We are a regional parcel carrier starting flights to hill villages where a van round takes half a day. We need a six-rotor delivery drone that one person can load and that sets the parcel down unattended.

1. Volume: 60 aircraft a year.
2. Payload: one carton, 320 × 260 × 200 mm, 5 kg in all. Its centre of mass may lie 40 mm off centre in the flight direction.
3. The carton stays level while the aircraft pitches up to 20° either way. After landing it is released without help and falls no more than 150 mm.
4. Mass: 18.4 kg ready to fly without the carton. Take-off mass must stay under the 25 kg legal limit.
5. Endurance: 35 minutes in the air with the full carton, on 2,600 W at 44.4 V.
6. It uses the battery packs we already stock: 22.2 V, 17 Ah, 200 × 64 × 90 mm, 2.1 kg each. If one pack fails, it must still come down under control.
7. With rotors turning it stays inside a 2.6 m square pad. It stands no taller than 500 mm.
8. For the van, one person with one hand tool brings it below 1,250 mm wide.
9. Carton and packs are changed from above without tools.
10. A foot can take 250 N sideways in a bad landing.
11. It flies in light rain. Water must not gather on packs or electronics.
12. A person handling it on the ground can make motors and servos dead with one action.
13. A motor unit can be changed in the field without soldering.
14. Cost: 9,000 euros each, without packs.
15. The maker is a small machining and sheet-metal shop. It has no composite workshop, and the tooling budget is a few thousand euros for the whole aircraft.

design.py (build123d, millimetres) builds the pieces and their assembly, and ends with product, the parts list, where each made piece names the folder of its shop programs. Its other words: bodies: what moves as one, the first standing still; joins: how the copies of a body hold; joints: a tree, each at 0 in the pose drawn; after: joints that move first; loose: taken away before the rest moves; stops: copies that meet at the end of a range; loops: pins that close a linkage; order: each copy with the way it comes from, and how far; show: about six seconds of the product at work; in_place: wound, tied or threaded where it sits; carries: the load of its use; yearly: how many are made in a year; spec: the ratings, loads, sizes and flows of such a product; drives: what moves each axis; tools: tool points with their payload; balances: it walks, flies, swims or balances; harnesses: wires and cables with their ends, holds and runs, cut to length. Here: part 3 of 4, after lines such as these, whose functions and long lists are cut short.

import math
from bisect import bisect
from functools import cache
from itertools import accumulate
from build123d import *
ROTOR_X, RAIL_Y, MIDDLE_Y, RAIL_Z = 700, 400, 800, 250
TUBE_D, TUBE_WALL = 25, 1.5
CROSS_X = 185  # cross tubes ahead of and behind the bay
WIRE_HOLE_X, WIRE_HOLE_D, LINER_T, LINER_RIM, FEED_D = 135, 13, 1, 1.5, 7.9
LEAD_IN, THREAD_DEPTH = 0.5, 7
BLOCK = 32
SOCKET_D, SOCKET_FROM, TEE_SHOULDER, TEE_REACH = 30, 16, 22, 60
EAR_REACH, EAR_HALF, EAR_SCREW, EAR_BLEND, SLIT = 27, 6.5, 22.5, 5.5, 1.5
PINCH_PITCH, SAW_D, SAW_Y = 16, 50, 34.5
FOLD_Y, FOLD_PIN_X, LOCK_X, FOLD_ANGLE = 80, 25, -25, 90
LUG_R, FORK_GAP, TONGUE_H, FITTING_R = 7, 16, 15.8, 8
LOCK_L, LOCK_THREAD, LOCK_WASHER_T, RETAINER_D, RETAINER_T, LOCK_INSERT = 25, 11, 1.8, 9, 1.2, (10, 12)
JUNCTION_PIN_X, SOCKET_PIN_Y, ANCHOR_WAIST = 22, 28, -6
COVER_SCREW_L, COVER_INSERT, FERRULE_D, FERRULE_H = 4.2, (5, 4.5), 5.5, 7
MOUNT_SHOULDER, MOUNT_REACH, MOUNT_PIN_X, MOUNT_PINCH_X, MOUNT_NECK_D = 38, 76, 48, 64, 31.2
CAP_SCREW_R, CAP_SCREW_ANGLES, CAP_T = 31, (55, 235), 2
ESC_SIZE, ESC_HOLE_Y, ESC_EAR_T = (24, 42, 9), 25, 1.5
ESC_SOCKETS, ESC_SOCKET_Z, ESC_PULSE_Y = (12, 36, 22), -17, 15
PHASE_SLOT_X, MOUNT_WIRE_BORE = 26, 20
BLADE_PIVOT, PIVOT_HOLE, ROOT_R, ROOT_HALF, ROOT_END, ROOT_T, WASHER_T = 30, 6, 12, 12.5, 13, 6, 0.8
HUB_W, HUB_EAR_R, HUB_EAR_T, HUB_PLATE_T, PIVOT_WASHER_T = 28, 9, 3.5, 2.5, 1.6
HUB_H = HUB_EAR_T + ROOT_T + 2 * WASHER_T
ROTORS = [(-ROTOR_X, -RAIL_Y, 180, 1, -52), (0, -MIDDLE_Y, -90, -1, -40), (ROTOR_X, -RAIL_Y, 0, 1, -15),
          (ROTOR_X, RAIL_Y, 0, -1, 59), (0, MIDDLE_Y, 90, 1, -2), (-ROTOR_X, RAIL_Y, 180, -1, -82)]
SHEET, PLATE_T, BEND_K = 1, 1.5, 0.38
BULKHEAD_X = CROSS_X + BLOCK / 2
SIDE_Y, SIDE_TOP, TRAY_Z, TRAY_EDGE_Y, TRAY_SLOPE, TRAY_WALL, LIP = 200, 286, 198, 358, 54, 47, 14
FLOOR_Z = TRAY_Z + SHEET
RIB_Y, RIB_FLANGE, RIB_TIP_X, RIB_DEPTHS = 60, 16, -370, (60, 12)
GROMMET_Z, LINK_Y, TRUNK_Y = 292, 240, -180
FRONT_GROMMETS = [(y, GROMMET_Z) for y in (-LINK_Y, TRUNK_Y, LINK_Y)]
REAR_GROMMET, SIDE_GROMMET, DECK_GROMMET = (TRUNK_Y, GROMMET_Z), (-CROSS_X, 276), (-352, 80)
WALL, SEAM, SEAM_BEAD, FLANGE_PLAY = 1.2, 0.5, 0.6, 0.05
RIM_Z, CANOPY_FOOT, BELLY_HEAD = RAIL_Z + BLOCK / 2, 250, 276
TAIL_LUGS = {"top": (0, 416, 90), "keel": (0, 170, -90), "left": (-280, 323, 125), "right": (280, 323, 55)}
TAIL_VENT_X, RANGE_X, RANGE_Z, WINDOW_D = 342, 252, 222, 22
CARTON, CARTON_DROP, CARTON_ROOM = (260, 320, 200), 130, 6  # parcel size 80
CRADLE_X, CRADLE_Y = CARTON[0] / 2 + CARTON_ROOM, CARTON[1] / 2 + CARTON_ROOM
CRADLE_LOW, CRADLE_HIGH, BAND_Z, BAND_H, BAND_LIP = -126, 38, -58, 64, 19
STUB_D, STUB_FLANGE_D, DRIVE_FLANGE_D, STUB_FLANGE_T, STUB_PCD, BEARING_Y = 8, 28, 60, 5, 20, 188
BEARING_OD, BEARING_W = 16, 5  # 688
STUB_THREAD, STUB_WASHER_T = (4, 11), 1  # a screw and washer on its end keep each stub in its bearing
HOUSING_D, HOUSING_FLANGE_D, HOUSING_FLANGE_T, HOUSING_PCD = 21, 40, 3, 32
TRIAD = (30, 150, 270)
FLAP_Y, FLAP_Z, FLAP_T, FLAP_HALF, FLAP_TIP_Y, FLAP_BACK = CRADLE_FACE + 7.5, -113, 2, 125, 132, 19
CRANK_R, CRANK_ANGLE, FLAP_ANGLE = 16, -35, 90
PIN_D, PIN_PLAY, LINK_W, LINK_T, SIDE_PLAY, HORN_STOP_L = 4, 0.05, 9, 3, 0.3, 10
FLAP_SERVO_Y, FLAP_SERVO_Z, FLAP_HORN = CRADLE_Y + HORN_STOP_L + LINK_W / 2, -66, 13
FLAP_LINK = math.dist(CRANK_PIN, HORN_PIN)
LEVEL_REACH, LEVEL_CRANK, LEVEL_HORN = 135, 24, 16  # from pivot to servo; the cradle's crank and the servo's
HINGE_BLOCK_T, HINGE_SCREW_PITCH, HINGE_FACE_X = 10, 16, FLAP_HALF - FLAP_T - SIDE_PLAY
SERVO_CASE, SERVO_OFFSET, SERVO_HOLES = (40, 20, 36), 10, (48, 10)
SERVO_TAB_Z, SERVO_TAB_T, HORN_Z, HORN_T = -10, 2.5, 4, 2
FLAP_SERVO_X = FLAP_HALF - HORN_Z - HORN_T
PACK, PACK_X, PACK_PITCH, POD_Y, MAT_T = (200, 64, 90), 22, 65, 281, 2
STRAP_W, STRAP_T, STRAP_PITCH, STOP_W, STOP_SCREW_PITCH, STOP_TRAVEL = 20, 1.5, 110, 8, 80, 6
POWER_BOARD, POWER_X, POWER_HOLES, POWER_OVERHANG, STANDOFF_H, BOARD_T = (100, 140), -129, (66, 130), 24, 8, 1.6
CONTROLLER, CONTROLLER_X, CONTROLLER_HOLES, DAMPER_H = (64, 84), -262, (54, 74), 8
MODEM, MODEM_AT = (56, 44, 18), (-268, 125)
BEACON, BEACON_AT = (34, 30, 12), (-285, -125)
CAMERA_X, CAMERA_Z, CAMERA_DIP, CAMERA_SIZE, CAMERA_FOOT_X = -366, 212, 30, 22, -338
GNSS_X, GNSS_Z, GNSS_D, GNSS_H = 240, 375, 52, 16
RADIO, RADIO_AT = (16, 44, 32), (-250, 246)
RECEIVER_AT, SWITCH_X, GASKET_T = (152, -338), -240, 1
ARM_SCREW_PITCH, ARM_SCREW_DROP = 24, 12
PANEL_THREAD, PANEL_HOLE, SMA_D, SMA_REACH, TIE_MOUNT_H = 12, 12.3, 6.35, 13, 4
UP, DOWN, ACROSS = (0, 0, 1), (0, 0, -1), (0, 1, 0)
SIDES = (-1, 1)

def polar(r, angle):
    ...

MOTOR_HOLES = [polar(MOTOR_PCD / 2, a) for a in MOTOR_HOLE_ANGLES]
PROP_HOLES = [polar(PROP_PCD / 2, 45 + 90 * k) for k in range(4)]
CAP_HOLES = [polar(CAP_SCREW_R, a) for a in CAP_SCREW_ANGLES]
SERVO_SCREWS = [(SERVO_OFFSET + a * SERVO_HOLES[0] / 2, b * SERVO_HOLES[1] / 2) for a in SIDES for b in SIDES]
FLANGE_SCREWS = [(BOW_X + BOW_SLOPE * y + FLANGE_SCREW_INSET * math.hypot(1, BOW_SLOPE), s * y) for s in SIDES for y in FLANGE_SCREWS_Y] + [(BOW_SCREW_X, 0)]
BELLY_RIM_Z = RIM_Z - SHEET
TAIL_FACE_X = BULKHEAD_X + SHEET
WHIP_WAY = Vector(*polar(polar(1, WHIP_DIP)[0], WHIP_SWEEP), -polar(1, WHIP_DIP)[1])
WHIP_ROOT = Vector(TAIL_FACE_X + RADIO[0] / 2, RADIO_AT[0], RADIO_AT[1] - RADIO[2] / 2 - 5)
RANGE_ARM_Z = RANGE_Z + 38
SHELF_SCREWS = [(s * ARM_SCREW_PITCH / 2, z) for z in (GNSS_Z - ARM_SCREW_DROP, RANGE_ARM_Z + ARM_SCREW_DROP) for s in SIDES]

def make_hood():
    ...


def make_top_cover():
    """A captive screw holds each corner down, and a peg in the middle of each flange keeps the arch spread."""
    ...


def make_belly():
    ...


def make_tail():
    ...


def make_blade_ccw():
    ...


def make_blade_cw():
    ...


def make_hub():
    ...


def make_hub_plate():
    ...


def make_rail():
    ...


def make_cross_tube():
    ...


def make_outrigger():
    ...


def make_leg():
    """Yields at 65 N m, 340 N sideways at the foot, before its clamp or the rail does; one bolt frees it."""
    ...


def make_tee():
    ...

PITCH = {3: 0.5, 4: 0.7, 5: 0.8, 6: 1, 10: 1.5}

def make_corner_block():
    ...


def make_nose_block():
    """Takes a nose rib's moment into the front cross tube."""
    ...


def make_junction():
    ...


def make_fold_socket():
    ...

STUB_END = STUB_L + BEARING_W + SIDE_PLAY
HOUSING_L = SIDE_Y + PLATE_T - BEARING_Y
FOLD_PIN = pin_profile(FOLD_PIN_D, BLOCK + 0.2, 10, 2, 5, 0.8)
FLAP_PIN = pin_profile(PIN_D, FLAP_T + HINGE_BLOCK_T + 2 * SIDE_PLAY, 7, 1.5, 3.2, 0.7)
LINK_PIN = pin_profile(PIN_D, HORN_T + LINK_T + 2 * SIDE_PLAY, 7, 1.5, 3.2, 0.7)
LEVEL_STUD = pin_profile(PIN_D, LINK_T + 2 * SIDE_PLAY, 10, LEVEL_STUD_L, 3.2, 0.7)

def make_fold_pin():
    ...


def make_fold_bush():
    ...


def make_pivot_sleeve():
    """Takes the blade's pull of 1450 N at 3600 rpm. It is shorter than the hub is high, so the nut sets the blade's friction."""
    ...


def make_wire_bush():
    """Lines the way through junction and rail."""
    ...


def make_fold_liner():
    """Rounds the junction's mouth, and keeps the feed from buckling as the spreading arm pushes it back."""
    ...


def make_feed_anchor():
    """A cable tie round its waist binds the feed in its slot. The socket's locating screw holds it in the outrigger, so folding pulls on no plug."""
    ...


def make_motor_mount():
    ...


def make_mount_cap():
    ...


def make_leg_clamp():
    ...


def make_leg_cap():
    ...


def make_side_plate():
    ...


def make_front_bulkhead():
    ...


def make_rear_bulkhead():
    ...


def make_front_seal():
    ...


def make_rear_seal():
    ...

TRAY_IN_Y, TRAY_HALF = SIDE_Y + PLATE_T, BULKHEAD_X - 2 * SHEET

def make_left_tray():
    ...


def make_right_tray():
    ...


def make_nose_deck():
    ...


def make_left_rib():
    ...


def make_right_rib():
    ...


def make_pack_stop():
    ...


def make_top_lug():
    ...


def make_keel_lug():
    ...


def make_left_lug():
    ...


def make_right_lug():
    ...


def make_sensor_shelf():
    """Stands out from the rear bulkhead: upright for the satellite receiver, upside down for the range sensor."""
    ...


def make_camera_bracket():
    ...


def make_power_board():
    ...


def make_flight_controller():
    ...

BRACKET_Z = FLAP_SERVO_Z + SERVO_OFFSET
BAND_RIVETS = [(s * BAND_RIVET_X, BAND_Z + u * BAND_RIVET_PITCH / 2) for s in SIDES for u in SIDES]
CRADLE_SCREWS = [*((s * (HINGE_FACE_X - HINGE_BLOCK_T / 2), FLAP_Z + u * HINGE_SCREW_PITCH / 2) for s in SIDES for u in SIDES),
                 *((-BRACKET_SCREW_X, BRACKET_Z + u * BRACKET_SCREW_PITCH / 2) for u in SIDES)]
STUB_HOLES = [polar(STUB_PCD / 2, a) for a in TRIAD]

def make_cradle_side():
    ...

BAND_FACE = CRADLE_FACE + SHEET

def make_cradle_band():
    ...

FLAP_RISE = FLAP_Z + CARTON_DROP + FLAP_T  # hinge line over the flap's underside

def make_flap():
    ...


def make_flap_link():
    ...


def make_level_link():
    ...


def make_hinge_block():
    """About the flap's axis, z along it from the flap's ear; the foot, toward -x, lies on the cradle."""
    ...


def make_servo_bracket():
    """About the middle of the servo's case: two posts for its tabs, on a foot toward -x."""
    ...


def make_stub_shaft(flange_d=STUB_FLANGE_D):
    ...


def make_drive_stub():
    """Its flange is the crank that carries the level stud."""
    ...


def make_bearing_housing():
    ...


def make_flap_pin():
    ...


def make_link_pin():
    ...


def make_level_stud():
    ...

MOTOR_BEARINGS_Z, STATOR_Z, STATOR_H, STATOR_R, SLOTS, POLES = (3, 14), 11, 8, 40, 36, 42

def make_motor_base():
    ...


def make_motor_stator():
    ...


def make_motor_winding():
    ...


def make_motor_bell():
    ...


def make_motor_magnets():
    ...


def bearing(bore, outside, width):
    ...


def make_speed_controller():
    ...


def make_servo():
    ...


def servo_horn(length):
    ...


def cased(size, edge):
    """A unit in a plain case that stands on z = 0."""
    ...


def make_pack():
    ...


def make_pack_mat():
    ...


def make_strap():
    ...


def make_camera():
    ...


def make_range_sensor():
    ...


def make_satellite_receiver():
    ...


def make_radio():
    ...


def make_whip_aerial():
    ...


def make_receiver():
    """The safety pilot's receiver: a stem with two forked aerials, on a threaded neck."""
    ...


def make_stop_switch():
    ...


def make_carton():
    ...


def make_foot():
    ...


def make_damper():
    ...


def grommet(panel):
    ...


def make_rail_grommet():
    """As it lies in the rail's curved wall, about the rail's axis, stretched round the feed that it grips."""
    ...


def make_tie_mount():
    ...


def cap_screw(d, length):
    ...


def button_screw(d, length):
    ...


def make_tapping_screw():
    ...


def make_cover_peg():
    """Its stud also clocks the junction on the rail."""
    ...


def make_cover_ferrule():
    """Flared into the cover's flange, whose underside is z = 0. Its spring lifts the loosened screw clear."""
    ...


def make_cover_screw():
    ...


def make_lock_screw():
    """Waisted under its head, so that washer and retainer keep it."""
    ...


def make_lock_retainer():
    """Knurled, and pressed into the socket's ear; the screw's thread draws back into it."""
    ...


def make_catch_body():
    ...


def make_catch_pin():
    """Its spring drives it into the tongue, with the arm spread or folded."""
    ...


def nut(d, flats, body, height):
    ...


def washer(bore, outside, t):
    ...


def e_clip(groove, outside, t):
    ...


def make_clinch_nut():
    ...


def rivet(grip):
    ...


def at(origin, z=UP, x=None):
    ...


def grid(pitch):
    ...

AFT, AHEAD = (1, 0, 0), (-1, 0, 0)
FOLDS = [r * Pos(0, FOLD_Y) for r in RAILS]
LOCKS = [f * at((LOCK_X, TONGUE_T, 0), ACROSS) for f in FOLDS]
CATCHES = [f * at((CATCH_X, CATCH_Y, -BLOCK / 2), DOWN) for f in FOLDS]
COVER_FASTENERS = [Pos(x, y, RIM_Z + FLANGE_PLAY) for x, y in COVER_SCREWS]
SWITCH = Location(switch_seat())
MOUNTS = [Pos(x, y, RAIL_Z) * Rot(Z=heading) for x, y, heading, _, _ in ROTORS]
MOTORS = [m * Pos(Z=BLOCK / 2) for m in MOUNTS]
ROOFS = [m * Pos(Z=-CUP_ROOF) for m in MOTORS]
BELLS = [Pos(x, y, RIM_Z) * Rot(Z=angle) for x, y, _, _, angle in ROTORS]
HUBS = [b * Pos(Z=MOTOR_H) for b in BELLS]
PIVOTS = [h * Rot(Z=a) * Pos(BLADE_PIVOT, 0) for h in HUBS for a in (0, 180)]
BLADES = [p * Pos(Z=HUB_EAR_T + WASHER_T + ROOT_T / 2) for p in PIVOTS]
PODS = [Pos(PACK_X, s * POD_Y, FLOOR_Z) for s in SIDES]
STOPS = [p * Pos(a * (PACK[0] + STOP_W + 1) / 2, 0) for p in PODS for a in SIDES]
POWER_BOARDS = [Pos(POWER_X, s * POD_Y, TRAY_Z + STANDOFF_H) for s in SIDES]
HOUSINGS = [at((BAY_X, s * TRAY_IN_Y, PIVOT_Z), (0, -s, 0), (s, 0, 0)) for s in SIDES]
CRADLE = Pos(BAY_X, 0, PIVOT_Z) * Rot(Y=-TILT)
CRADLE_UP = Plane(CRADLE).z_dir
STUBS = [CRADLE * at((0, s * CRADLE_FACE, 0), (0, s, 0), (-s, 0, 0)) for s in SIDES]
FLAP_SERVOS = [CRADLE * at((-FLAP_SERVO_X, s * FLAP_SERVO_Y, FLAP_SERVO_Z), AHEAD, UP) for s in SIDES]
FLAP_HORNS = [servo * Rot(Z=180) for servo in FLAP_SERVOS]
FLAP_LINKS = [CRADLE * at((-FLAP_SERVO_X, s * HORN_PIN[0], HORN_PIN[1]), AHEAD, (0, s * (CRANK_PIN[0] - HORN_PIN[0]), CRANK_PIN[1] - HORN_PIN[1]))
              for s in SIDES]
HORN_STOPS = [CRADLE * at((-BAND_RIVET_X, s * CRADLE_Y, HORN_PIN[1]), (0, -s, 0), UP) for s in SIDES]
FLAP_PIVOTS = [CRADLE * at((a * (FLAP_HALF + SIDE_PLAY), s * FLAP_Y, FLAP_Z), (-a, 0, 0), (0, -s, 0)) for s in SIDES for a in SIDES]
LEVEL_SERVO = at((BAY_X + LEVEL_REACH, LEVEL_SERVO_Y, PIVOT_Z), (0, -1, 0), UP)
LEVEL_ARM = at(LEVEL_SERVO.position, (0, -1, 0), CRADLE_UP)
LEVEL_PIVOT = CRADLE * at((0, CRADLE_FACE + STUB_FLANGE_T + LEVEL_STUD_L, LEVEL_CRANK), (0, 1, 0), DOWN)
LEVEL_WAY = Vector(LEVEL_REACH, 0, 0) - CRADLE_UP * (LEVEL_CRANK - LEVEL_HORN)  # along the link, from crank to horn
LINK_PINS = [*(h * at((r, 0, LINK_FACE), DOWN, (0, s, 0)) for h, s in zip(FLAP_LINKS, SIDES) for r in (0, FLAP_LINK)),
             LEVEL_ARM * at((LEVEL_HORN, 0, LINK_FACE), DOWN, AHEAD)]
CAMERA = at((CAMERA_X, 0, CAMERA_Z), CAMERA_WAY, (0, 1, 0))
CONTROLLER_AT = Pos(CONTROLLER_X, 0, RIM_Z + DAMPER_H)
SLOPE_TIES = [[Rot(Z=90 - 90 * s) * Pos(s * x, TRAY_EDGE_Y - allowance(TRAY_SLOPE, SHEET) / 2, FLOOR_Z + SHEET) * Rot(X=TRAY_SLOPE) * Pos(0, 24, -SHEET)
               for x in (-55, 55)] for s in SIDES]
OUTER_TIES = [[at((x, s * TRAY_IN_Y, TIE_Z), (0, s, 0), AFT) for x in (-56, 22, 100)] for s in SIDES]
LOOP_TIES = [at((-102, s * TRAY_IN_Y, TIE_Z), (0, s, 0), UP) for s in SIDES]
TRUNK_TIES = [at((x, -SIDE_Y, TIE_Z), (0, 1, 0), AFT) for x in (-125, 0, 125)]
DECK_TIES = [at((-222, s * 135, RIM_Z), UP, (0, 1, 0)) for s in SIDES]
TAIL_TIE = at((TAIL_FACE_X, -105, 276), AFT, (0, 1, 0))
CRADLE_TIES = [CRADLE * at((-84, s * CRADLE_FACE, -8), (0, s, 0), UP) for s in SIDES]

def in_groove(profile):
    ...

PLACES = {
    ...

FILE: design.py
    "Fold bush": [f * Pos(FOLD_PIN_X, 0, -TONGUE_H / 2) for f in FOLDS],
    "Fold pin": [f * at((FOLD_PIN_X, 0, BLOCK / 2), DOWN) for f in FOLDS],
    "Fold clip": [f * at((FOLD_PIN_X, 0, BLOCK / 2), DOWN, AHEAD) * in_groove(FOLD_PIN) for f in FOLDS],
    "Lock insert": [f * at((LOCK_X, 0, 0), (0, -1, 0)) for f in FOLDS],
    "Lock retainer": LOCKS,
    "Lock washer": [p * Pos(Z=RETAINER_T) for p in LOCKS],
    "Lock screw": [p * Pos(Z=RETAINER_T + LOCK_WASHER_T) for p in LOCKS],
    "Catch body": CATCHES,
    "Catch pin": CATCHES,
    "Fold liner": [f * at((0, -LEAD_IN, 0), ACROSS) for f in FOLDS],
    "Feed anchor": [f * at((0, SOCKET_PIN_Y, 0), ACROSS, UP) for f in FOLDS],
    "Socket locating screw": [f * Pos(0, SOCKET_PIN_Y, SOCKET_D / 2) for f in FOLDS],
    "Outrigger": [m * Pos(-MOUNT_SHOULDER, 0) for m in MOUNTS[1::3]],
    "Motor mount": MOUNTS,
    "Mount screw": [m * Pos(a * PINCH_PITCH / 2 - MOUNT_PINCH_X, EAR_SCREW, EAR_HALF) for m in MOUNTS for a in SIDES],
    "Mount locating screw": [m * Pos(-MOUNT_PIN_X, 0, MOUNT_NECK_D / 2) for m in MOUNTS],
    "Motor base": MOTORS,
    "Motor stator": MOTORS,
    "Motor winding": MOTORS,
    "Motor bearing": [m * Pos(Z=z) for m in MOTORS for z in MOTOR_BEARINGS_Z],
    "Motor bell": BELLS,
    "Motor magnets": BELLS,
    "Motor screw": [r * at((x, y, 0), DOWN) for r in ROOFS for x, y in MOTOR_HOLES],
    "Speed controller": ROOFS,
    "Controller screw": [r * at((0, s * ESC_HOLE_Y, -ESC_EAR_T), DOWN) for r in ROOFS for s in SIDES],
    "Mount cap": [m * Pos(Z=-BLOCK / 2) for m in MOUNTS],
    "Cap screw": [m * at((x, y, -BLOCK / 2 - CAP_T), DOWN) for m in MOUNTS for x, y in CAP_HOLES],
    "Hub": HUBS,
    "Hub plate": [h * Pos(Z=HUB_H) for h in HUBS],
    "Hub screw": [h * Pos(x, y, HUB_H + HUB_PLATE_T) for h in HUBS for x, y in PROP_HOLES],
    "Blade CCW": [b for k, b in enumerate(BLADES) if ROTORS[k // 2][3] > 0],
    "Blade CW": [b for k, b in enumerate(BLADES) if ROTORS[k // 2][3] < 0],
    "Blade washer": [p * Pos(Z=z) for p in PIVOTS for z in (HUB_EAR_T, HUB_H - WASHER_T)],
    "Pivot screw": [p * at((0, 0, 0), DOWN) for p in PIVOTS],
    "Pivot sleeve": PIVOTS,
    "Pivot washer": [p * Pos(Z=HUB_H + HUB_PLATE_T) for p in PIVOTS],
    "Pivot nut": [p * Pos(Z=HUB_H + HUB_PLATE_T + PIVOT_WASHER_T) for p in PIVOTS],
    "Standoff": [b * Pos(x, y, -STANDOFF_H) for b in POWER_BOARDS for x, y in grid(POWER_HOLES)],
    "Power board": POWER_BOARDS,
    "Power board screw": [b * Pos(x, y, BOARD_T) for b in POWER_BOARDS for x, y in grid(POWER_HOLES)],
    "Pack mat": PODS,
    "Pack stop": STOPS,
    "Stop screw": [p * at((0, s * STOP_SCREW_PITCH / 2, -SHEET), DOWN) for p in STOPS for s in SIDES],
    "Battery pack": [p * Pos(0, s * PACK_PITCH / 2, MAT_T) for p in PODS for s in SIDES],
    "Strap": [p * Pos(a * STRAP_PITCH / 2, 0, -SHEET) for p in PODS for a in SIDES],
    "Damper": [CONTROLLER_AT * Pos(x, y, -DAMPER_H) for x, y in grid(CONTROLLER_HOLES)],
    "Damper nut": [CONTROLLER_AT * at((x, y, -DAMPER_H - SHEET), DOWN) for x, y in grid(CONTROLLER_HOLES)],
    "Flight controller": [CONTROLLER_AT],
    "Damper screw": [CONTROLLER_AT * Pos(x, y, BOARD_T) for x, y in grid(CONTROLLER_HOLES)],
    "Modem": [Pos(*MODEM_AT, RIM_Z)],
    "Beacon": [Pos(*BEACON_AT, RIM_Z)],
    "Camera bracket": [Pos()],
    "Camera": [CAMERA],
    "Camera screw": [Pos(CAMERA_FOOT_X, s * ARM_SCREW_PITCH / 2, RIM_Z) for s in SIDES],
    "Sensor shelf": [Pos(TAIL_FACE_X, 0, GNSS_Z), at((TAIL_FACE_X, 0, RANGE_ARM_Z), DOWN, AFT)],
    "Shelf screw": [at((BULKHEAD_X, y, z), AHEAD) for y, z in SHELF_SCREWS],
    "Satellite receiver": [Pos(GNSS_X, 0, GNSS_Z)],
    "Range sensor": [Pos(RANGE_X, 0, RANGE_Z + 8)],
    "Radio": [Pos()],
    "Whip aerial": [at(WHIP_ROOT, WHIP_WAY)],
    "Receiver": [Pos(*RECEIVER_AT, TRAY_Z)],
    "Stop switch": [SWITCH * at((0, 0, 0.8 * GASKET_T), DOWN, AFT)],
    "Switch gasket": [SWITCH * Pos(Z=z) for z in (-0.1 * GASKET_T, -WALL - 0.9 * GASKET_T)],
    "Panel nut": [Pos(*RECEIVER_AT, FLOOR_Z), SWITCH * at((0, 0, -WALL - 0.8 * GASKET_T), DOWN)],
    "Tail": [Pos()],
    **{f"{name.capitalize()} lug": [Pos()] for name in TAIL_LUGS},
    "Lug screw": [at((BULKHEAD_X, y, z), AHEAD) for y, z, _ in TAIL_LUGS.values()],
    "Belly": [Pos(Z=-FLANGE_PLAY)],
    "Hood": [Pos()],
    "Flange screw": [at((x, y, BELLY_RIM_Z - WALL - FLANGE_PLAY), DOWN) for x, y in FLANGE_SCREWS],
    "Flange nut": [Pos(x, y, RIM_Z + WALL) for x, y in FLANGE_SCREWS],
    "Top cover": [Pos(Z=FLANGE_PLAY)],
    "Front seal": [Pos()],
    "Rear seal": [Pos()],
    "Cover ferrule": COVER_FASTENERS,
    "Cover screw": COVER_FASTENERS,
    "Bearing housing": HOUSINGS,
    "Pivot bearing": [h * Pos(Z=HOUSING_L - BEARING_W) for h in HOUSINGS],
    "Housing screw": [h * at((*polar(HOUSING_PCD / 2, a), -HOUSING_FLANGE_T), DOWN) for h in HOUSINGS for a in TRIAD],
    "Cradle side": [CRADLE * at((0, s * CRADLE_Y, 0), (0, s, 0), (-s, 0, 0)) for s in SIDES],
    "Cradle band": [CRADLE * at((a * (CRADLE_X + SHEET), 0, BAND_Z), (-a, 0, 0), (0, 1, 0)) for a in SIDES],
    "Band rivet": [CRADLE * at((x, s * BAND_FACE, z), (0, s, 0)) for s in SIDES for x, z in BAND_RIVETS[1:]],
    "Horn stop screw": HORN_STOPS,
    "Horn stop nut": [p * at((0, 0, -PLATE_T - SHEET), DOWN, AFT) for p in HORN_STOPS],
    "Stub shaft": STUBS[:1],
    "Drive stub": STUBS[1:],
    "Stub screw": [p * at((x, y, -PLATE_T), DOWN) for p in STUBS for x, y in STUB_HOLES],
    "Stub washer": [p * Pos(Z=STUB_END) for p in STUBS],
    "Stub end screw": [p * Pos(Z=STUB_END + STUB_WASHER_T) for p in STUBS],
    "Hinge block": [CRADLE * at((a * HINGE_FACE_X, s * FLAP_Y, FLAP_Z), (-a, 0, 0), (0, s, 0)) for s in SIDES for a in SIDES],
    "Servo bracket": [CRADLE * at((-FLAP_SERVO_X, s * FLAP_SERVO_Y, BRACKET_Z), AHEAD, (0, s, 0)) for s in SIDES],
    "Cradle screw": [CRADLE * at((x, s * CRADLE_Y, z), (0, -s, 0)) for s in SIDES for x, z in CRADLE_SCREWS],
    "Flap servo": FLAP_SERVOS,
    "Flap horn": FLAP_HORNS,
    "Flap servo screw": [p * Pos(x, y, SERVO_TAB_Z + SERVO_TAB_T) for p in FLAP_SERVOS for x, y in SERVO_SCREWS],
    "Flap": [CRADLE * Pos(0, s * FLAP_Y, FLAP_Z - FLAP_RISE) * Rot(Z=90 - 90 * s) for s in SIDES],
    "Flap pin": FLAP_PIVOTS,
    "Flap clip": [p * in_groove(FLAP_PIN) for p in FLAP_PIVOTS],
    "Flap link": [h * Pos(Z=HORN_Z + HORN_T + SIDE_PLAY) for h in FLAP_LINKS],
    "Link pin": LINK_PINS,
    "Link clip": [p * in_groove(LINK_PIN) for p in LINK_PINS] + [LEVEL_PIVOT * in_groove(LEVEL_STUD)],
    "Level servo": [LEVEL_SERVO],
    "Level horn": [LEVEL_ARM],
    "Level servo screw": [LEVEL_SERVO * at((x, y, SERVO_TAB_Z), DOWN) for x, y in SERVO_SCREWS],
    "Level servo nut": [LEVEL_SERVO * Pos(x, y, SERVO_TAB_Z + SERVO_TAB_T + PLATE_T) * Rot(Z=30) for x, y in SERVO_SCREWS],
    "Level stud": [LEVEL_PIVOT],
    "Stud screw": [CRADLE * at((0, CRADLE_Y, LEVEL_CRANK), (0, -1, 0))],
    "Level link": [at(LEVEL_PIVOT.position + (0, SIDE_PLAY, 0), (0, 1, 0), LEVEL_WAY)],
    "Carton": [CRADLE * Pos(Z=-CARTON_DROP)],
    "Grommet": [*(at((-TAIL_FACE_X, y, z), AFT) for y, z in FRONT_GROMMETS), at((BULKHEAD_X, *REAR_GROMMET), AFT), Pos(*DECK_GROMMET, BELLY_RIM_Z)],
    "Tie mount": [*SLOPE_TIES[0], *SLOPE_TIES[1], *OUTER_TIES[0], *OUTER_TIES[1], *LOOP_TIES, *TRUNK_TIES, *DECK_TIES, TAIL_TIE, *CRADLE_TIES],
    "Side grommet": [at((SIDE_GROMMET[0], s * SIDE_Y, SIDE_GROMMET[1]), (0, s, 0)) for s in SIDES],
}


def copies(name, piece):
    return [place * piece for place in PLACES[name]]


if __name__ == "__main__":
    assembly = Compound(children=[
        *copies("Cross tube", make_cross_tube()),  # Cross tube
        *copies("Corner block", make_corner_block()),  # Corner block
        *copies("Nose block", make_nose_block()),  # Nose block
        *copies("Block locating screw", button_screw(3, 5)),  # Block locating screw
        *copies("Side plate", make_side_plate()),  # Side plate
        *copies("Side screw", button_screw(3, 8)),  # Side screw
        *copies("Clinch nut", make_clinch_nut()),  # Clinch nut
        *copies("Rail", make_rail()),  # Rail
        *copies("Junction", make_junction()),  # Junction
        *copies("Wire bush", make_wire_bush()),  # Wire bush
        *copies("Rail grommet", make_rail_grommet()),  # Rail grommet
        *copies("Tee", make_tee()),  # Tee
        *copies("Tee screw", cap_screw(4, 12)),  # Tee screw
        *copies("Rail locating screw", button_screw(3, 5)),  # Rail locating screw
        *copies("Cover peg", make_cover_peg()),  # Cover peg
        *copies("Cover insert", washer(3, *COVER_INSERT)),  # Cover insert
        *copies("Leg clamp", make_leg_clamp()),  # Leg clamp
        *copies("Leg cap", make_leg_cap()),  # Leg cap
        *copies("Leg locating screw", button_screw(3, 5)),  # Leg locating screw
        *copies("Leg", make_leg()),  # Leg
        *copies("Foot", make_foot()),  # Foot
        *copies("Leg screw", cap_screw(5, 16)),  # Leg screw
        *copies("Leg bolt", cap_screw(3, 25)),  # Leg bolt
        *copies("Leg nut", nut(3, 5.5, 2.4, 4)),  # Leg nut
        *copies("Front bulkhead", make_front_bulkhead()),  # Front bulkhead
        *copies("Rear bulkhead", make_rear_bulkhead()),  # Rear bulkhead
        *copies("Bulkhead screw", button_screw(3, 6)),  # Bulkhead screw
        *copies("Left tray", make_left_tray()),  # Left tray
        *copies("Right tray", make_right_tray()),  # Right tray
        *copies("Side rivet", rivet(SHEET + PLATE_T)),  # Side rivet
        *copies("End rivet", rivet(2 * SHEET)),  # End rivet
        *copies("Nose deck", make_nose_deck()),  # Nose deck
        *copies("Deck nut", make_clinch_nut()),  # Deck nut
        *copies("Deck screw", button_screw(3, 5)),  # Deck screw
        *copies("Left rib", make_left_rib()),  # Left rib
        *copies("Right rib", make_right_rib()),  # Right rib
        *copies("Rib rivet", rivet(SHEET + PLATE_T)),  # Rib rivet
        *copies("Rib screw", button_screw(3, 8)),  # Rib screw
        *copies("Fold socket", make_fold_socket()),  # Fold socket
        *copies("Fold bush", make_fold_bush()),  # Fold bush
        *copies("Fold pin", make_fold_pin()),  # Fold pin
        *copies("Fold clip", e_clip(5, 11, 0.7)),  # Fold clip
        *copies("Lock insert", washer(6, *LOCK_INSERT)),  # Lock insert
        *copies("Lock retainer", make_lock_retainer()),  # Lock retainer
        *copies("Lock washer", washer(6.5, 10.8, LOCK_WASHER_T)),  # Lock washer
        *copies("Lock screw", make_lock_screw()),  # Lock screw
        *copies("Catch body", make_catch_body()),  # Catch body
        *copies("Catch pin", make_catch_pin()),  # Catch pin
        *copies("Fold liner", make_fold_liner()),  # Fold liner
        *copies("Feed anchor", make_feed_anchor()),  # Feed anchor
        *copies("Socket locating screw", button_screw(3, 8)),  # Socket locating screw
        *copies("Outrigger", make_outrigger()),  # Outrigger
        *copies("Motor mount", make_motor_mount()),  # Motor mount
        *copies("Mount screw", cap_screw(4, 12)),  # Mount screw
        *copies("Mount locating screw", button_screw(3, 4)),  # Mount locating screw
        *copies("Motor base", make_motor_base()),  # Motor base
        *copies("Motor stator", make_motor_stator()),  # Motor stator
        *copies("Motor winding", make_motor_winding()),  # Motor winding
        *copies("Motor bearing", bearing(15, 28, 7)),  # Motor bearing
        *copies("Motor bell", make_motor_bell()),  # Motor bell
        *copies("Motor magnets", make_motor_magnets()),  # Motor magnets
        *copies("Motor screw", button_screw(4, 10)),  # Motor screw
        *copies("Speed controller", make_speed_controller()),  # Speed controller
        *copies("Controller screw", button_screw(3, 5)),  # Controller screw
        *copies("Mount cap", make_mount_cap()),  # Mount cap
        *copies("Cap screw", button_screw(3, 8)),  # Cap screw
        *copies("Hub", make_hub()),  # Hub
        *copies("Hub plate", make_hub_plate()),  # Hub plate
        *copies("Hub screw", cap_screw(3, 20)),  # Hub screw
        *copies("Blade CCW", make_blade_ccw()),  # Blade CCW
        *copies("Blade CW", make_blade_cw()),  # Blade CW
        *copies("Blade washer", washer(6.2, 16, WASHER_T)),  # Blade washer
        *copies("Pivot screw", button_screw(4, 22)),  # Pivot screw
        *copies("Pivot sleeve", make_pivot_sleeve()),  # Pivot sleeve
        *copies("Pivot washer", washer(4.3, 12, PIVOT_WASHER_T)),  # Pivot washer
        *copies("Pivot nut", nut(4, 7, 3.2, 5)),  # Pivot nut
        *copies("Standoff", washer(3, 4.2, STANDOFF_H)),  # Standoff
        *copies("Power board", make_power_board()),  # Power board
        *copies("Power board screw", button_screw(3, 6)),  # Power board screw
        *copies("Pack mat", make_pack_mat()),  # Pack mat
        *copies("Pack stop", make_pack_stop()),  # Pack stop
        *copies("Stop screw", make_tapping_screw()),  # Stop screw
        *copies("Battery pack", make_pack()),  # Battery pack
        *copies("Strap", make_strap()),  # Strap
        *copies("Damper", make_damper()),  # Damper
        *copies("Damper nut", nut(3, 5.5, 2.4, 4)),  # Damper nut
        *copies("Flight controller", make_flight_controller()),  # Flight controller
        *copies("Damper screw", button_screw(3, 6)),  # Damper screw
        *copies("Modem", cased(MODEM, 4)),  # Modem
        *copies("Beacon", cased(BEACON, 4)),  # Beacon
        *copies("Camera bracket", make_camera_bracket()),  # Camera bracket
        *copies("Camera", make_camera()),  # Camera
        *copies("Camera screw", make_tapping_screw()),  # Camera screw
        *copies("Sensor shelf", make_sensor_shelf()),  # Sensor shelf
        *copies("Shelf screw", make_tapping_screw()),  # Shelf screw
        *copies("Satellite receiver", make_satellite_receiver()),  # Satellite receiver
        *copies("Range sensor", make_range_sensor()),  # Range sensor
        *copies("Radio", make_radio()),  # Radio
        *copies("Whip aerial", make_whip_aerial()),  # Whip aerial
        *copies("Receiver", make_receiver()),  # Receiver
        *copies("Stop switch", make_stop_switch()),  # Stop switch
        *copies("Switch gasket", washer(PANEL_THREAD, 17, GASKET_T)),  # Switch gasket
        *copies("Panel nut", nut(PANEL_THREAD, 15, 2.8, 3)),  # Panel nut
        *copies("Tail", make_tail()),  # Tail
        *copies("Top lug", make_top_lug()),  # Top lug
        *copies("Keel lug", make_keel_lug()),  # Keel lug
        *copies("Left lug", make_left_lug()),  # Left lug
        *copies("Right lug", make_right_lug()),  # Right lug
        *copies("Lug screw", make_tapping_screw()),  # Lug screw
        *copies("Belly", make_belly()),  # Belly
        *copies("Hood", make_hood()),  # Hood
        *copies("Flange screw", button_screw(3, 10)),  # Flange screw
        *copies("Flange nut", nut(3, 5.5, 2.4, 4)),  # Flange nut
        *copies("Top cover", make_top_cover()),  # Top cover
        *copies("Front seal", make_front_seal()),  # Front seal
        *copies("Rear seal", make_rear_seal()),  # Rear seal
        *copies("Cover ferrule", make_cover_ferrule()),  # Cover ferrule
        *copies("Cover screw", make_cover_screw()),  # Cover screw
        *copies("Bearing housing", make_bearing_housing()),  # Bearing housing
        *copies("Pivot bearing", bearing(STUB_D, BEARING_OD, BEARING_W)),  # Pivot bearing
        *copies("Housing screw", button_screw(3, 8)),  # Housing screw
        *copies("Cradle side", make_cradle_side()),  # Cradle side
        *copies("Cradle band", make_cradle_band()),  # Cradle band
        *copies("Band rivet", rivet(SHEET + PLATE_T)),  # Band rivet
        *copies("Horn stop screw", button_screw(3, 10)),  # Horn stop screw
        *copies("Horn stop nut", nut(3, 5.5, 2.4, 4)),  # Horn stop nut
        *copies("Stub shaft", make_stub_shaft()),  # Stub shaft
        *copies("Drive stub", make_drive_stub()),  # Drive stub
        *copies("Stub screw", button_screw(3, 6)),  # Stub screw

        *copies("Stub washer", washer(4.3, 12, STUB_WASHER_T)),  # Stub washer
        *copies("Stub end screw", button_screw(4, 10)),  # Stub end screw
        *copies("Hinge block", make_hinge_block()),  # Hinge block
        *copies("Servo bracket", make_servo_bracket()),  # Servo bracket
        *copies("Cradle screw", make_tapping_screw()),  # Cradle screw
        *copies("Flap servo", make_servo()),  # Flap servo
        *copies("Flap horn", servo_horn(FLAP_HORN)),  # Flap horn
        *copies("Flap servo screw", make_tapping_screw()),  # Flap servo screw
        *copies("Flap", make_flap()),  # Flap
        *copies("Flap pin", make_flap_pin()),  # Flap pin
        *copies("Flap clip", e_clip(3.2, 7, 0.6)),  # Flap clip
        *copies("Flap link", make_flap_link()),  # Flap link
        *copies("Link pin", make_link_pin()),  # Link pin
        *copies("Link clip", e_clip(3.2, 7, 0.6)),  # Link clip
        *copies("Level servo", make_servo()),  # Level servo
        *copies("Level horn", servo_horn(LEVEL_HORN)),  # Level horn
        *copies("Level servo screw", button_screw(3, 10)),  # Level servo screw
        *copies("Level servo nut", nut(3, 5.5, 2.4, 4)),  # Level servo nut
        *copies("Level stud", make_level_stud()),  # Level stud
        *copies("Stud screw", button_screw(3, 12)),  # Stud screw
        *copies("Level link", make_level_link()),  # Level link
        *copies("Carton", make_carton()),  # Carton
        *copies("Grommet", grommet(SHEET)),  # Grommet
        *copies("Tie mount", make_tie_mount()),  # Tie mount
        *copies("Side grommet", grommet(PLATE_T)),  # Side grommet
    ])


# ---------------------------------------------------------------- wiring

def spot(place, x=0, y=0, z=0):
    return [round(v, 3) for v in (place * Pos(x, y, z)).position]


def way(place, local):
    return [round(v, 6) + 0 for v in (place * Pos(*local)).position - place.position]


POWER_SOCKETS = {"J1": (26, -PACK_PITCH / 2), "J2": (26, PACK_PITCH / 2), **{f"J{3 + k}": (-14, 32 * k - 48) for k in range(4)},
                 **{f"J{7 + k}": (-26, 32 * k - 32) for k in range(3)}, "J10": (-34, 0), "J11": (10, -15), "J12": (10, -33), "J13": (-2, -15)}
CONTROLLER_SOCKETS = {"J1": (0, -34), "J2": (0, 34), "J3": (24, 0), "J4": (-24, 18), "J5": (-24, -18), "J6": (24, 22)}
LINK_NETS = ["+5V4", "+5V4", "GND", "P1", "P2", "P3", "FLAP", "SHUT", "AUX", "GND", "STOP", "LIVE", "VOLTS", "AMPS", "GND"]
FLAP_NETS, LEVEL_NETS, RECEIVER_NETS = ["GND", "+7V4_FLAP", "FLAP", "SHUT"], ["GND", "+7V4_LEVEL", "AUX"], ["GND", "+5V4_RX", "AUX"]
STOP_NETS, MODEM_NETS = ["STOP_L", "STOP_R", "GND", "LIVE", "GND"], ["+5V_LTE", "+5V_LTE", "LTE_TX", "LTE_RX", "GND", "GND"]
SERVO_END, SERVO_LEAD_Z = SERVO_OFFSET + SERVO_CASE[0] / 2, 3 - SERVO_CASE[2]


def link_nets(hand):
    return [net if net in ("GND", "LIVE") else f"{net}_{hand}" for net in LINK_NETS]


def serial_nets(name, supply="+5V_TAIL"):
    return [supply, f"{name}_TX", f"{name}_RX", "GND"]


TAIL_NETS = ["+5V_TAIL", "GNSS_TX", "GNSS_RX", "SCL", "SDA", "GND", *serial_nets("RADIO"), *serial_nets("RANGE")]
BEACON_NETS = serial_nets("ID", "+5V_ID")

HANDS = ("left", "right")
COLOURS = ["white", "yellow", "green", "blue", "orange", "violet", "grey", "brown", "pink"]
HOVER_AMPS = 10  # a motor


def end(on, by, place, point, out, row, **more):
    return {"on": on, "by": by, "at": spot(place, *point), "out": way(place, out), "row": way(place, row), **more}


def power_socket(k, number, **more):
    return {"board": f"Power board-{k + 1}", "ref": f"J{number}", "out": list(UP), **more}


def controller_socket(number, **more):
    return {"board": "Flight controller-1", "ref": f"J{number}", "out": list(UP), **more}


def tied(mount, bundle):
    return {"tie": f"Tie mount-{PLACES['Tie mount'].index(mount) + 1}", "at": spot(mount, z=TIE_MOUNT_H + bundle / 2 + 0.1), "along": way(mount, AFT)}


def led(side, *points):
    return [[x, side * y, z] for x, y, z in points]


def cores(nets, amps, first=1):
    """Net, pins, colour and current of each conductor; first is the pin at which they begin on the board."""
    return [[net, str(first + k), str(k + 1), "red" if net[0] == "+" else "black" if net == "GND" else COLOURS[k % len(COLOURS)],
             amps if net[0] == "+" or net == "GND" else 0.01] for k, net in enumerate(nets)]


def leads(nets, a, b, gauge, amps):
    return [[net, f"{a}.{p}", f"{b}.{q}", f"AWG{gauge} {colour} silicone", load] for net, p, q, colour, load in cores(nets, amps)]


def screened(nets, a, b, mm2, d, amps, first=1):
    return {"kind": f"{len(nets)}x{mm2} screened cable, thin-wall FEP", "d": d, "from": a, "to": b, "cores": cores(nets, amps, first)}


def phase_leads(n):
    return {"name": f"Motor {n + 1} phases", "after": f"Controller screw-{2 * n + 1}",
            "ends": {"motor": end(f"Motor base-{n + 1}", "lead", MOTORS[n], (PHASE_SLOT_X, 0, 0), DOWN, ACROSS, pitch=3.2),
                     "esc": end(f"Speed controller-{n + 1}", "solder", ROOFS[n], (ESC_SIZE[0] / 2, 0, ESC_SOCKET_Z), AFT, ACROSS, pitch=4)},
            "runs": [["motor", 31, "esc"]],
            "wires": [[f"{phase}{n + 1}", f"esc.{pin}", f"motor.{pin}", f"AWG16 {colour} silicone", 1.5 * HOVER_AMPS]
                      for pin, phase, colour in zip((1, 2, 3), "UVW", ("yellow", "blue", "orange"))]}


def motor_feed(n):
    """From the power board through the rail to two plugs in the pod; the middle motor's has slack for the fold beside the packs."""
    k, s, slot = n // 3, SIDES[n // 3], {-ROTOR_X: 0, ROTOR_X: 1, 0: 2}[ROTORS[n][0]]
    channel, mouth = (slot, 2 - slot)[k], RAIL_Y - TUBE_D / 2
    fork, along = led(s, *[((-140, 350, 258), (0, 1, 0)), ((-130, 324, 270), (1, 2, 0)), ((-152, 280, 284), (-2, 1, 0))][slot])
    holds = {"fork": {"at": fork, "along": along}, "pod": {"at": spot(MOUNTS[n], -MOUNT_PINCH_X), "along": way(MOUNTS[n], AFT)}}
    if slot == 2:
        holds |= {"frame": {"tie": "Cross tube-1", "at": [-CROSS_X, s * 315, RAIL_Z + (TUBE_D + FEED_D) / 2 + 0.1], "along": list(ACROSS)},
                  "arm": {"tie": f"Feed anchor-{k + 1}", "at": spot(PLACES["Feed anchor"][k], z=ANCHOR_WAIST), "along": list(ACROSS)}}
        route = [58, "frame", 392, *led(s, (-170, 345, 285), (-120, 328, 316), (-58, 352, 288), (-8, 352, 254), (0, mouth, RAIL_Z), (0, RAIL_Y + FOLD_Y, RAIL_Z)), "arm", 240]
    else:
        x = SIDES[slot] * WIRE_HOLE_X
        holds |= {"rail": {"by": f"Rail grommet-{2 * k + 1 + (slot == k)}", "at": [x, s * (mouth + TUBE_WALL / 2), RAIL_Z], "along": list(ACROSS)},
                  **{f"t{i + 1}": tied(mount, 7.3) for i, mount in enumerate(SLOPE_TIES[k]) if slot}}
        route = [[41], [112, *led(s, (-102, 358, 246)), "t1", 112, "t2", 102, *led(s, (112, 364, 244))]][slot]
        route += ["rail", 512, *led(s, (x + SIDES[slot] * 25, RAIL_Y + 5, RAIL_Z))]
    outlet = 3 + channel + k
    return {"name": f"Motor {n + 1} feed", "after": f"Power board screw-{4 * k + 1}",
            "ends": {"bus": power_socket(k, outlet, fitted_in_place=True, keyed="labels"), "pulse": power_socket(k, 7 + channel, keyed="labels"),
                     "esc": end(f"Speed controller-{n + 1}", "XT60", ROOFS[n], (0, 0, ESC_SOCKET_Z), AHEAD, ACROSS),
                     "throttle": end(f"Speed controller-{n + 1}", "JST GH 2", ROOFS[n], (0, ESC_PULSE_Y, ESC_SOCKET_Z), AHEAD, ACROSS)},
            "holds": holds,
            "runs": [["bus", (36, 52, 58)[slot], "fork"], {"via": ["pulse", (65, 80, 90)[slot], "fork"], "cover": "twisted"},
                     {"via": ["fork", *route, "pod"], "cover": "braid"}, ["pod", 51, "esc"], ["pod", 68, "throttle"]],
            "wires": [["GND", "bus.1", "esc.1", "AWG14 black silicone", HOVER_AMPS], [f"OUT{outlet}", "bus.2", "esc.2", "AWG14 red silicone", HOVER_AMPS],
                      [f"P{channel + 1}", "pulse.1", "throttle.1", "AWG26 white silicone", 0.01],
                      ["GND", "pulse.2", "throttle.2", "AWG26 black silicone", 0.01]]}


def pack_lead(n):
    minus, plus = ("GND", "MID", "PACK")[n % 2:n % 2 + 2]
    return {"name": f"Pack {n + 1} lead", "after": "Strap-1",
            "ends": {"board": power_socket(n // 2, 1 + n % 2, keyed="reach of the lead"),
                     "pack": end(f"Battery pack-{n + 1}", "lead", PLACES["Battery pack"][n], (-PACK[0] / 2, 0, PACK[2] - 12), AHEAD, ACROSS, pitch=6)},
            "runs": [["pack", 58, "board"]],
            "wires": [[minus, "board.1", "pack.1", "AWG10 black silicone", 3 * HOVER_AMPS], [plus, "board.2", "pack.2", "AWG10 red silicone", 3 * HOVER_AMPS]]}


def bus_tie():
    route = [(-156, 236, 272), (-180, 222, SIDE_GROMMET[1]), (-CROSS_X, SIDE_Y, SIDE_GROMMET[1])]
    over = [[-CROSS_X, s * RIB_Y, RIM_Z + 5] for s in SIDES]
    return {"name": "Bus tie", "after": "Power board screw-1",
            "ends": {"left": power_socket(0, 6), "right": power_socket(1, 3, fitted_in_place=True)},
            "holds": {f"t{k + 1}": {"tie": "Cross tube-1", "at": [-CROSS_X, y, RAIL_Z + TUBE_D / 2 + 4.8], "along": list(ACROSS)}
                      for k, y in enumerate((-160, -25, 25, 160))},
            "runs": [["left", 142, *led(-1, *route), "t1", 137, over[0], "t2", 51, "t3", 137, over[1], "t4", 142, *led(1, *route[::-1]), "right"]],
            "wires": [["GND", "left.1", "right.1", "AWG12 black silicone", 3 * HOVER_AMPS], ["OUT6>OUT3", "left.2", "right.2", "AWG12 red silicone", 3 * HOVER_AMPS]]}


def board_link(k):
    s = SIDES[k]
    nets = [a if a == b else f"{a}>{b}" for a, b in zip(LINK_NETS, link_nets("LR"[k]))]
    return {"name": f"{HANDS[k].capitalize()} link", "after": "Power board screw-1",
            "ends": {"power": power_socket(k, 10, fitted_in_place=True), "control": controller_socket(1 + k, keyed="labels")},
            "holds": {"deck": tied(DECK_TIES[k], 5.2),
                      "wall": {"by": "glue", "on": f"Grommet-{2 * k + 1}", "at": [-BULKHEAD_X - SHEET / 2, s * LINK_Y, GROMMET_Z - 2.5], "along": list(AHEAD)}},
            "runs": [["power", 112, *led(s, (-160, 268, 260)), "wall", 140, *led(s, (-238, 205, 282)),
                      "deck", 149, *led(s, (-246, 66, 316)), "control"]],
            "cables": [screened(nets, "power", "control", 0.14, 5.2, 0.8)]}


def tail_trunk():
    return {"name": "Tail trunk", "after": "Range sensor-1",
            "ends": {"control": controller_socket(3, fitted_in_place=True),
                     "gnss": end("Satellite receiver-1", "JST GH 6", PLACES["Satellite receiver"][0], (0, -GNSS_D / 2, 5), (0, -1, 0), AFT),
                     "radio": end("Radio-1", "JST GH 4", Pos(WHIP_ROOT.X, *RADIO_AT), (0, 10, RADIO[2] / 2), UP, ACROSS),
                     "range": end("Range sensor-1", "JST GH 4", PLACES["Range sensor"][0], (0, -15, 15), (0, -1, 0), AFT)},
            "holds": {**{f"t{i + 1}": tied(mount, 5.9) for i, mount in enumerate(TRUNK_TIES)}, "t4": tied(TAIL_TIE, 5.2),
                      "fork": {"at": [TAIL_FACE_X + 10, *REAR_GROMMET], "along": list(AFT)}},
            "runs": [{"via": ["control", 305, [-232, -30, 318], [-228, -150, 300], [-BULKHEAD_X, *REAR_GROMMET], "t1", 127, "t2", 127, "t3", 93,
                              [BULKHEAD_X - 10, *REAR_GROMMET], "fork"], "cover": "braid"},
                     ["fork", 85, [226, -215, 290], "radio"], ["fork", 90, [226, -155, 286], "t4", 145, [225, -68, 330], "gnss"], ["t4", 110, "range"]],
            "cables": [screened(TAIL_NETS[:6], "control", "gnss", 0.08, 2.8, 0.1), screened(TAIL_NETS[6:10], "control", "radio", 0.08, 2.4, 0.2, 7),
                       screened(TAIL_NETS[10:], "control", "range", 0.08, 2.4, 0.12, 11)]}


def serial_lead(name, nets, number, size, side, d, amps):
    unit = end(f"{name}-1", f"JST GH {len(nets)}", PLACES[name][0], (-8, -side * size[1] / 2, size[2] / 2), (0, -side, 0), AFT)
    return {"name": f"{name} lead", "after": "Deck screw-1", "ends": {"control": controller_socket(number), "unit": unit},
            "runs": [["control", 115, [-286, side * 45, 302], "unit"]], "cables": [screened(nets, "control", "unit", 0.14, d, amps)]}


def camera_lead():
    return {"name": "Camera lead", "after": "Deck screw-1",
            "ends": {"camera": end("Camera-1", "lead", CAMERA, (CAMERA_SIZE / 2, 0, -8), AFT, UP),
                     "modem": end("Modem-1", "JST GH 5", PLACES["Modem"][0], (-MODEM[0] / 2, -8, 12), AHEAD, ACROSS)},
            "holds": {"deck": {"by": "glue", "on": "Grommet-5", "at": [DECK_GROMMET[0], DECK_GROMMET[1] + 3.5, RIM_Z], "along": list(UP)}},
            "runs": [["camera", 106, [-355, 58, 224], "deck", 80, [-336, 104, 288], "modem"]],
            "cables": [{"kind": "USB cable", "d": 3, "from": "camera", "to": "modem", "amps": 0.2}]}


def flap_lead(k):
    """Crosses the cradle's pivot in a loop over the side plate."""
    s = SIDES[k]
    return {"name": f"{HANDS[k].capitalize()} flap lead", "after": "Link clip-5",
            "ends": {"board": power_socket(k, 11),
                     "servo": end(f"Flap servo-{k + 1}", "lead", FLAP_SERVOS[k], (SERVO_END, -5 * s, SERVO_LEAD_Z), AFT, ACROSS, pitch=1.8)},
            "holds": {"cradle": tied(CRADLE_TIES[k], 4.8), "frame": tied(LOOP_TIES[k], 4.8)},
            "runs": [["servo", 29, "cradle"], {"via": ["cradle", 165, *led(s, (-70, 175, 295), (-86, 190, 326)), "frame"], "cover": "braid"},
                     ["frame", (120, 94)[k], *led(s, (-119, 232, 250)), "board"]],
            "wires": leads(FLAP_NETS, "board", "servo", 22, 2.3)}


def level_lead():
    return {"name": "Level lead", "after": "Link clip-5",
            "ends": {"board": power_socket(1, 12), "servo": end("Level servo-1", "lead", LEVEL_SERVO, (SERVO_END, 0, SERVO_LEAD_Z), AFT, ACROSS, pitch=2)},
            "holds": {f"t{i + 1}": tied(mount, 4.2) for i, mount in enumerate(OUTER_TIES[1])},
            "runs": [{"via": ["board", 112, [-112, 230, 238], [-84, 211, 255], "t1", 80, "t2", 80, "t3", 75, [138, 218, 290], "servo"], "cover": "twisted"}],
            "wires": leads(LEVEL_NETS, "board", "servo", 20, 3)}


def receiver_lead():
    return {"name": "Receiver lead", "after": "Power board screw-1",
            "ends": {"board": power_socket(0, 13), "receiver": end("Receiver-1", "lead", PLACES["Receiver"][0], (0, 0, 10), UP, AFT, pitch=1.4)},
            "holds": {**{f"t{i + 1}": tied(mount, 2.4) for i, mount in enumerate(OUTER_TIES[0])},
                      "wall": {"by": "tape", "on": "Side plate-1", "at": [-90, -TRAY_IN_Y - 1.4, 235], "along": [1, 0, 1]},
                      "floor": {"by": "tape", "on": "Left tray-1", "at": [RECEIVER_AT[0], -POD_Y, FLOOR_Z + 1.4], "along": list(ACROSS)}},
            "runs": [{"via": ["board", 125, [-128, -270, 232], "wall", 60, "t1", 80, "t2", 80, "t3", 145, [145, -228, 258], "floor", 80, "receiver"],
                      "cover": "twisted"}],
            "wires": leads(RECEIVER_NETS, "board", "receiver", 26, 0.05)}


def stop_lead():
    """Long enough to plug in before the hood goes on."""
    return {"name": "Stop lead", "after": "Deck screw-1",
            "ends": {"control": controller_socket(6), "switch": end("Stop switch-1", "JST GH 5", PLACES["Stop switch"][0], (0, 0, 18), UP, AFT)},
            "runs": [["control", 140, [-272, 24, 312], "switch"]], "wires": leads(STOP_NETS, "control", "switch", 26, 0.02)}


# Supply rails
#   44.4 V: on each power board two 6S packs in series, an ideal diode and a main switch; 59 A in the hover, 160 A at full throttle.
#     The bus tie, with a 30 A fuse at each end, lets either string feed all six motors in the hover; neither string can charge the other
#   7.4 V, 5 A: a step-down converter for each servo, behind the main switch
#   5.4 V, 5 A: a step-down converter on each power board, ahead of the main switch; either gives the avionics 5 V and 1.6 A through its diode
#   3.3 V, 0.6 A: a regulator on the flight controller
# Loads and inputs
#   motors 1 to 6: 27 A at most, by a 30 A fuse and the motor's feed to a 40 A speed controller in each mount; throttle pulses come over the links
#   flap servos and their position wires: J11 of each power board, by the flap leads
#   level servo: J12 of the right power board, by the level lead
#   receiver: J13 of the left power board, fused, by the receiver lead
#   stop switch: J6 of the flight controller, by the stop lead and the links. Pressed, each pole grounds one board's STOP, which opens its main switch:
#     motors and servos are dead and the ring is dark. A broken wire stops nothing. Turning rotors are stopped from afar, by receiver, radio or modem
#   satellite receiver, radio and range sensor: J3 of the flight controller, fused, by the tail trunk
#   modem and beacon: J4 and J5 of the flight controller, each fused; the camera hangs on the modem
HARNESSES = [*map(phase_leads, range(6)), *map(motor_feed, range(6)), *map(pack_lead, range(4)), bus_tie(), board_link(0), board_link(1), tail_trunk(),
             serial_lead("Modem", MODEM_NETS, 4, MODEM, 1, 3.3, 0.55), serial_lead("Beacon", BEACON_NETS, 5, BEACON, -1, 2.8, 0.06), camera_lead(),
             flap_lead(0), flap_lead(1), level_lead(), receiver_lead(), stop_lead()]


# ---------------------------------------------------------------- the product

def every(*names):
    return [f"{name}-{k + 1}" for name in names for k in range(len(PLACES[name]))]


def share(k, parts, *names):
    """The copies that belong to the k-th of so many like sub-assemblies."""
    return [c for name in names for n in [len(PLACES[name]) // parts] for c in every(name)[k * n:(k + 1) * n]]


def frame_of(copy):
    name, _, number = copy.rpartition("-")
    return PLACES[name][int(number) - 1]


def put(names, toward, travel=40):
    return {"put": names, "from": list(toward), "travel": travel}


def each(names, local=UP, travel=25):
    """Steps that bring each copy in along an axis of its own; those that come from one side share a step."""
    steps = {}
    for copy in names:
        steps.setdefault(tuple(way(frame_of(copy), local)), []).append(copy)
    return [put(group, toward, travel) for toward, group in steps.items()]


def group(name, first, *steps):
    return {"group": name, "steps": [{"put": first}, *steps]}


def hinge(name, on, moves, place, axis=UP, **more):
    return {"name": name, "type": "hinge", "on": on, "moves": moves, "at": spot(place), "axis": way(place, axis), **more}


def made(material, finish, *names):
    return {name: {"folder": name.lower().replace(" ", "_"), "material": material, "finish": finish} for name in names}


def bought(what, *names, **more):
    return {name: {"bought": what, **more} for name in names}


def thread(d, start, end, male=False, pitch=None):
    return {"male": male, "d": d, "pitch": pitch or PITCH[d], "from": list(start), "to": list(end)}


def insert(name, bore, outside, length, grams):
    return bought(f"self-locking stainless thread insert M{bore} in M{outside}, {length} long", name, grams=grams, material="stainless steel 303",
                  finish="stainless steel", threads=[thread(bore, (0, 0, 0), (0, 0, length)), thread(outside, (0, 0, 0), (0, 0, length), True)])


BLACK, DARK, PALE, NYLON = "#1b1c1f anodised", "#202228 anodised", "#e4e2de plastic", "#1e1e20 plastic"
MOTOR = "brushless outrunner motor 87 x 30, 36N42P, 100 rpm/V, 44 V 1200 W, two 6902 bearings"
FLAP_SERVO = "sealed standard servo 7.4 V 3 N m, 3.5 A at stall, 300:1, with position wire and 13 mm horn"
TILT_SERVO = "sealed standard brushless servo 7.4 V 5 N m, 5 A at stall, 300:1, magnetic encoder, with 16 mm horn"
PROPELLER = "folding carbon propeller 28 x 9.2 on its hub, balanced to G2.5, sold in pairs of both hands"
LOCK = "captive socket screw M6 x 25 with wedge-locking washers and knurled press-in retainer"
CATCH = "spring index plunger M6, pin 4, with pull knob"
PANEL_SCREW = "spring-ejected captive thumb screw M3 with flare-in ferrule"
MOTOR_FIXED = ("Motor base", "Motor stator", "Motor winding", "Motor bearing")
HUB_PARTS = ("Hub", "Hub plate", "Blade washer", "Pivot screw", "Pivot sleeve", "Pivot washer", "Pivot nut")
POD = ("Motor mount", "Mount screw", "Mount locating screw", *MOTOR_FIXED, "Motor screw", "Speed controller", "Controller screw", "Mount cap", "Cap screw")
LUGS = [f"{name.capitalize()} lug" for name in TAIL_LUGS]
BLADE_NAMES = [f"Blade {'CCW' if ROTORS[k // 2][3] > 0 else 'CW'}-{2 * (k // 4) + k % 2 + 1}" for k in range(12)]
STUB_NAMES = every("Stub shaft", "Drive stub")
CARRIERS = ["frame", "left outrigger", "frame", "frame", "right outrigger", "frame"]
TIE_BEARERS = ["Left tray-1"] * 2 + ["Right tray-1"] * 2 + [f"Side plate-{k}" for k in (1, 1, 1, 2, 2, 2, 1, 2, 1, 1, 1)] + [
    "Nose deck-1", "Nose deck-1", "Rear bulkhead-1", "Cradle side-1", "Cradle side-2"]
LOCK_TURNS, COVER_TURNS, COVER_LIFT = 360 * 10, 360 * 9, 450


def horn_angle(flap):
    """The horn's angle from its stop, with the flap opened so far."""
    pin = Vector(FLAP_Y, FLAP_Z) + Vector(polar(CRANK_R, CRANK_ANGLE + flap)) - Vector(FLAP_SERVO_Y, FLAP_SERVO_Z)
    knee = math.acos((FLAP_HORN ** 2 + pin.length ** 2 - FLAP_LINK ** 2) / (2 * FLAP_HORN * pin.length))
    return round(math.degrees(math.atan2(pin.Y, pin.X) + knee) + 90, 1)


RELEASE = horn_angle(FLAP_ANGLE)


def spinning(turns):
    return {f"rotor {k + 1}": 360 * turns for k in range(6)}


def rail_steps(k):
    tees = [put([c], (math.copysign(1, frame_of(c).position.X), 0, 0), 520) for c in share(k, 2, "Tee")]
    return [group(f"{HANDS[k]} rail", share(k, 2, "Rail"), put(share(k, 2, "Junction"), AFT, 700), *tees,
                  *each(share(k, 2, "Rail locating screw", "Cover peg", "Tee screw", "Wire bush", "Rail grommet", "Fold liner"), UP, 40),
                  *each(share(k, 2, "Cover insert", "Lock insert"), DOWN)),
            put([f"@{HANDS[k]} rail"], (0, SIDES[k], 0), 60)]


def leg_steps(k):
    return [group(f"leg {k + 1}", share(k, 4, "Leg clamp"), *each(share(k, 4, "Leg"), DOWN, 50), *each(share(k, 4, "Leg bolt"), UP, 30),
                  *each(share(k, 4, "Leg nut")), *each(share(k, 4, "Foot"), DOWN)),
            put(share(k, 4, "Leg cap"), UP), put(share(k, 4, "Leg locating screw"), UP), put([f"@leg {k + 1}"], DOWN), put(share(k, 4, "Leg screw"), UP)]


def outrigger_steps(k):
    out = (0, SIDES[k], 0)
    return [group(f"{HANDS[k]} outrigger", share(k, 2, "Fold socket"), put(share(k, 2, "Fold bush"), DOWN), put(share(k, 2, "Outrigger"), out, 60),
                  *each(share(k, 2, "Feed anchor"), DOWN, 40), put(share(k, 2, "Socket locating screw"), UP)),
            put([f"@{HANDS[k]} outrigger"], out), put(share(k, 2, "Fold pin"), UP), *each(share(k, 2, "Fold clip"), AHEAD),
            put(share(k, 2, "Lock retainer", "Lock washer", "Lock screw"), out), put(share(k, 2, "Catch body", "Catch pin"), DOWN)]


def pod_steps(k):
    """A pod is built, soldered and run on the bench; on the frame it only takes two plugs."""
    return [group(f"pod {k + 1}", share(k, 6, "Motor mount"), put(share(k, 6, *MOTOR_FIXED, "Motor bell", "Motor magnets"), UP),
                  put(share(k, 6, "Motor screw"), DOWN), put(share(k, 6, "Speed controller"), DOWN), put(share(k, 6, "Controller screw"), DOWN)),
            put([f"@pod {k + 1}"], way(MOUNTS[k], AFT), 50)]


def propeller_steps(k):
    return [put(share(k, 6, *HUB_PARTS) + BLADE_NAMES[2 * k:2 * k + 2], UP), put(share(k, 6, "Hub screw"), UP)]


def cradle_side_steps(k):
    out = (0, SIDES[k], 0)
    stud = [put(["Level stud-1"], out), *each(["Stud screw-1"])] * k
    return group(f"{HANDS[k]} cradle side", share(k, 2, "Cradle side"), put([STUB_NAMES[k], *share(k, 2, "Hinge block", "Servo bracket")], out),
                 *each(share(k, 2, "Stub screw", "Cradle screw") + [every("Tie mount")[k - 2]]), *stud, put(share(k, 2, "Flap"), -CRADLE_UP),
                 *each(share(k, 2, "Flap pin"), DOWN), *each(share(k, 2, "Flap clip"), AHEAD, 8))


def flap_drive_steps(k):
    pins, clips = every("Link pin")[2 * k:2 * k + 2], every("Link clip")[2 * k:2 * k + 2]
    return [*each(share(k, 2, "Flap servo"), (0, SIDES[k], 0), 30), *each(share(k, 2, "Flap servo screw")), *each(share(k, 2, "Horn stop screw")),
            {"put": share(k, 2, "Horn stop nut"), "path": [[0, 7.6 * SIDES[k], 0], [-30, 0, 0]]}, *each(share(k, 2, "Flap horn")),
            *each(share(k, 2, "Flap link")), *each(pins, DOWN), *each(clips, AHEAD, 8)]


product = {
    "name": "Six-rotor delivery drone",
    "yearly": 60,
    "pieces": {
        **made("aluminium 6061-T6", "#77777a anodised", "Rail"),
        **made("aluminium 7075-T6", "#b4b7ba anodised", "Leg"),
        **made("aluminium 6061-T6", "#b4b7ba anodised", "Leg clamp", "Leg cap"),
        **made("aluminium 6061-T6", BLACK, "Cross tube", "Outrigger", "Tee", "Corner block", "Nose block", "Junction", "Fold socket", "Motor mount",
               "Bearing housing"),
        **made("aluminium 7075-T6", BLACK, "Stub shaft", "Drive stub"),
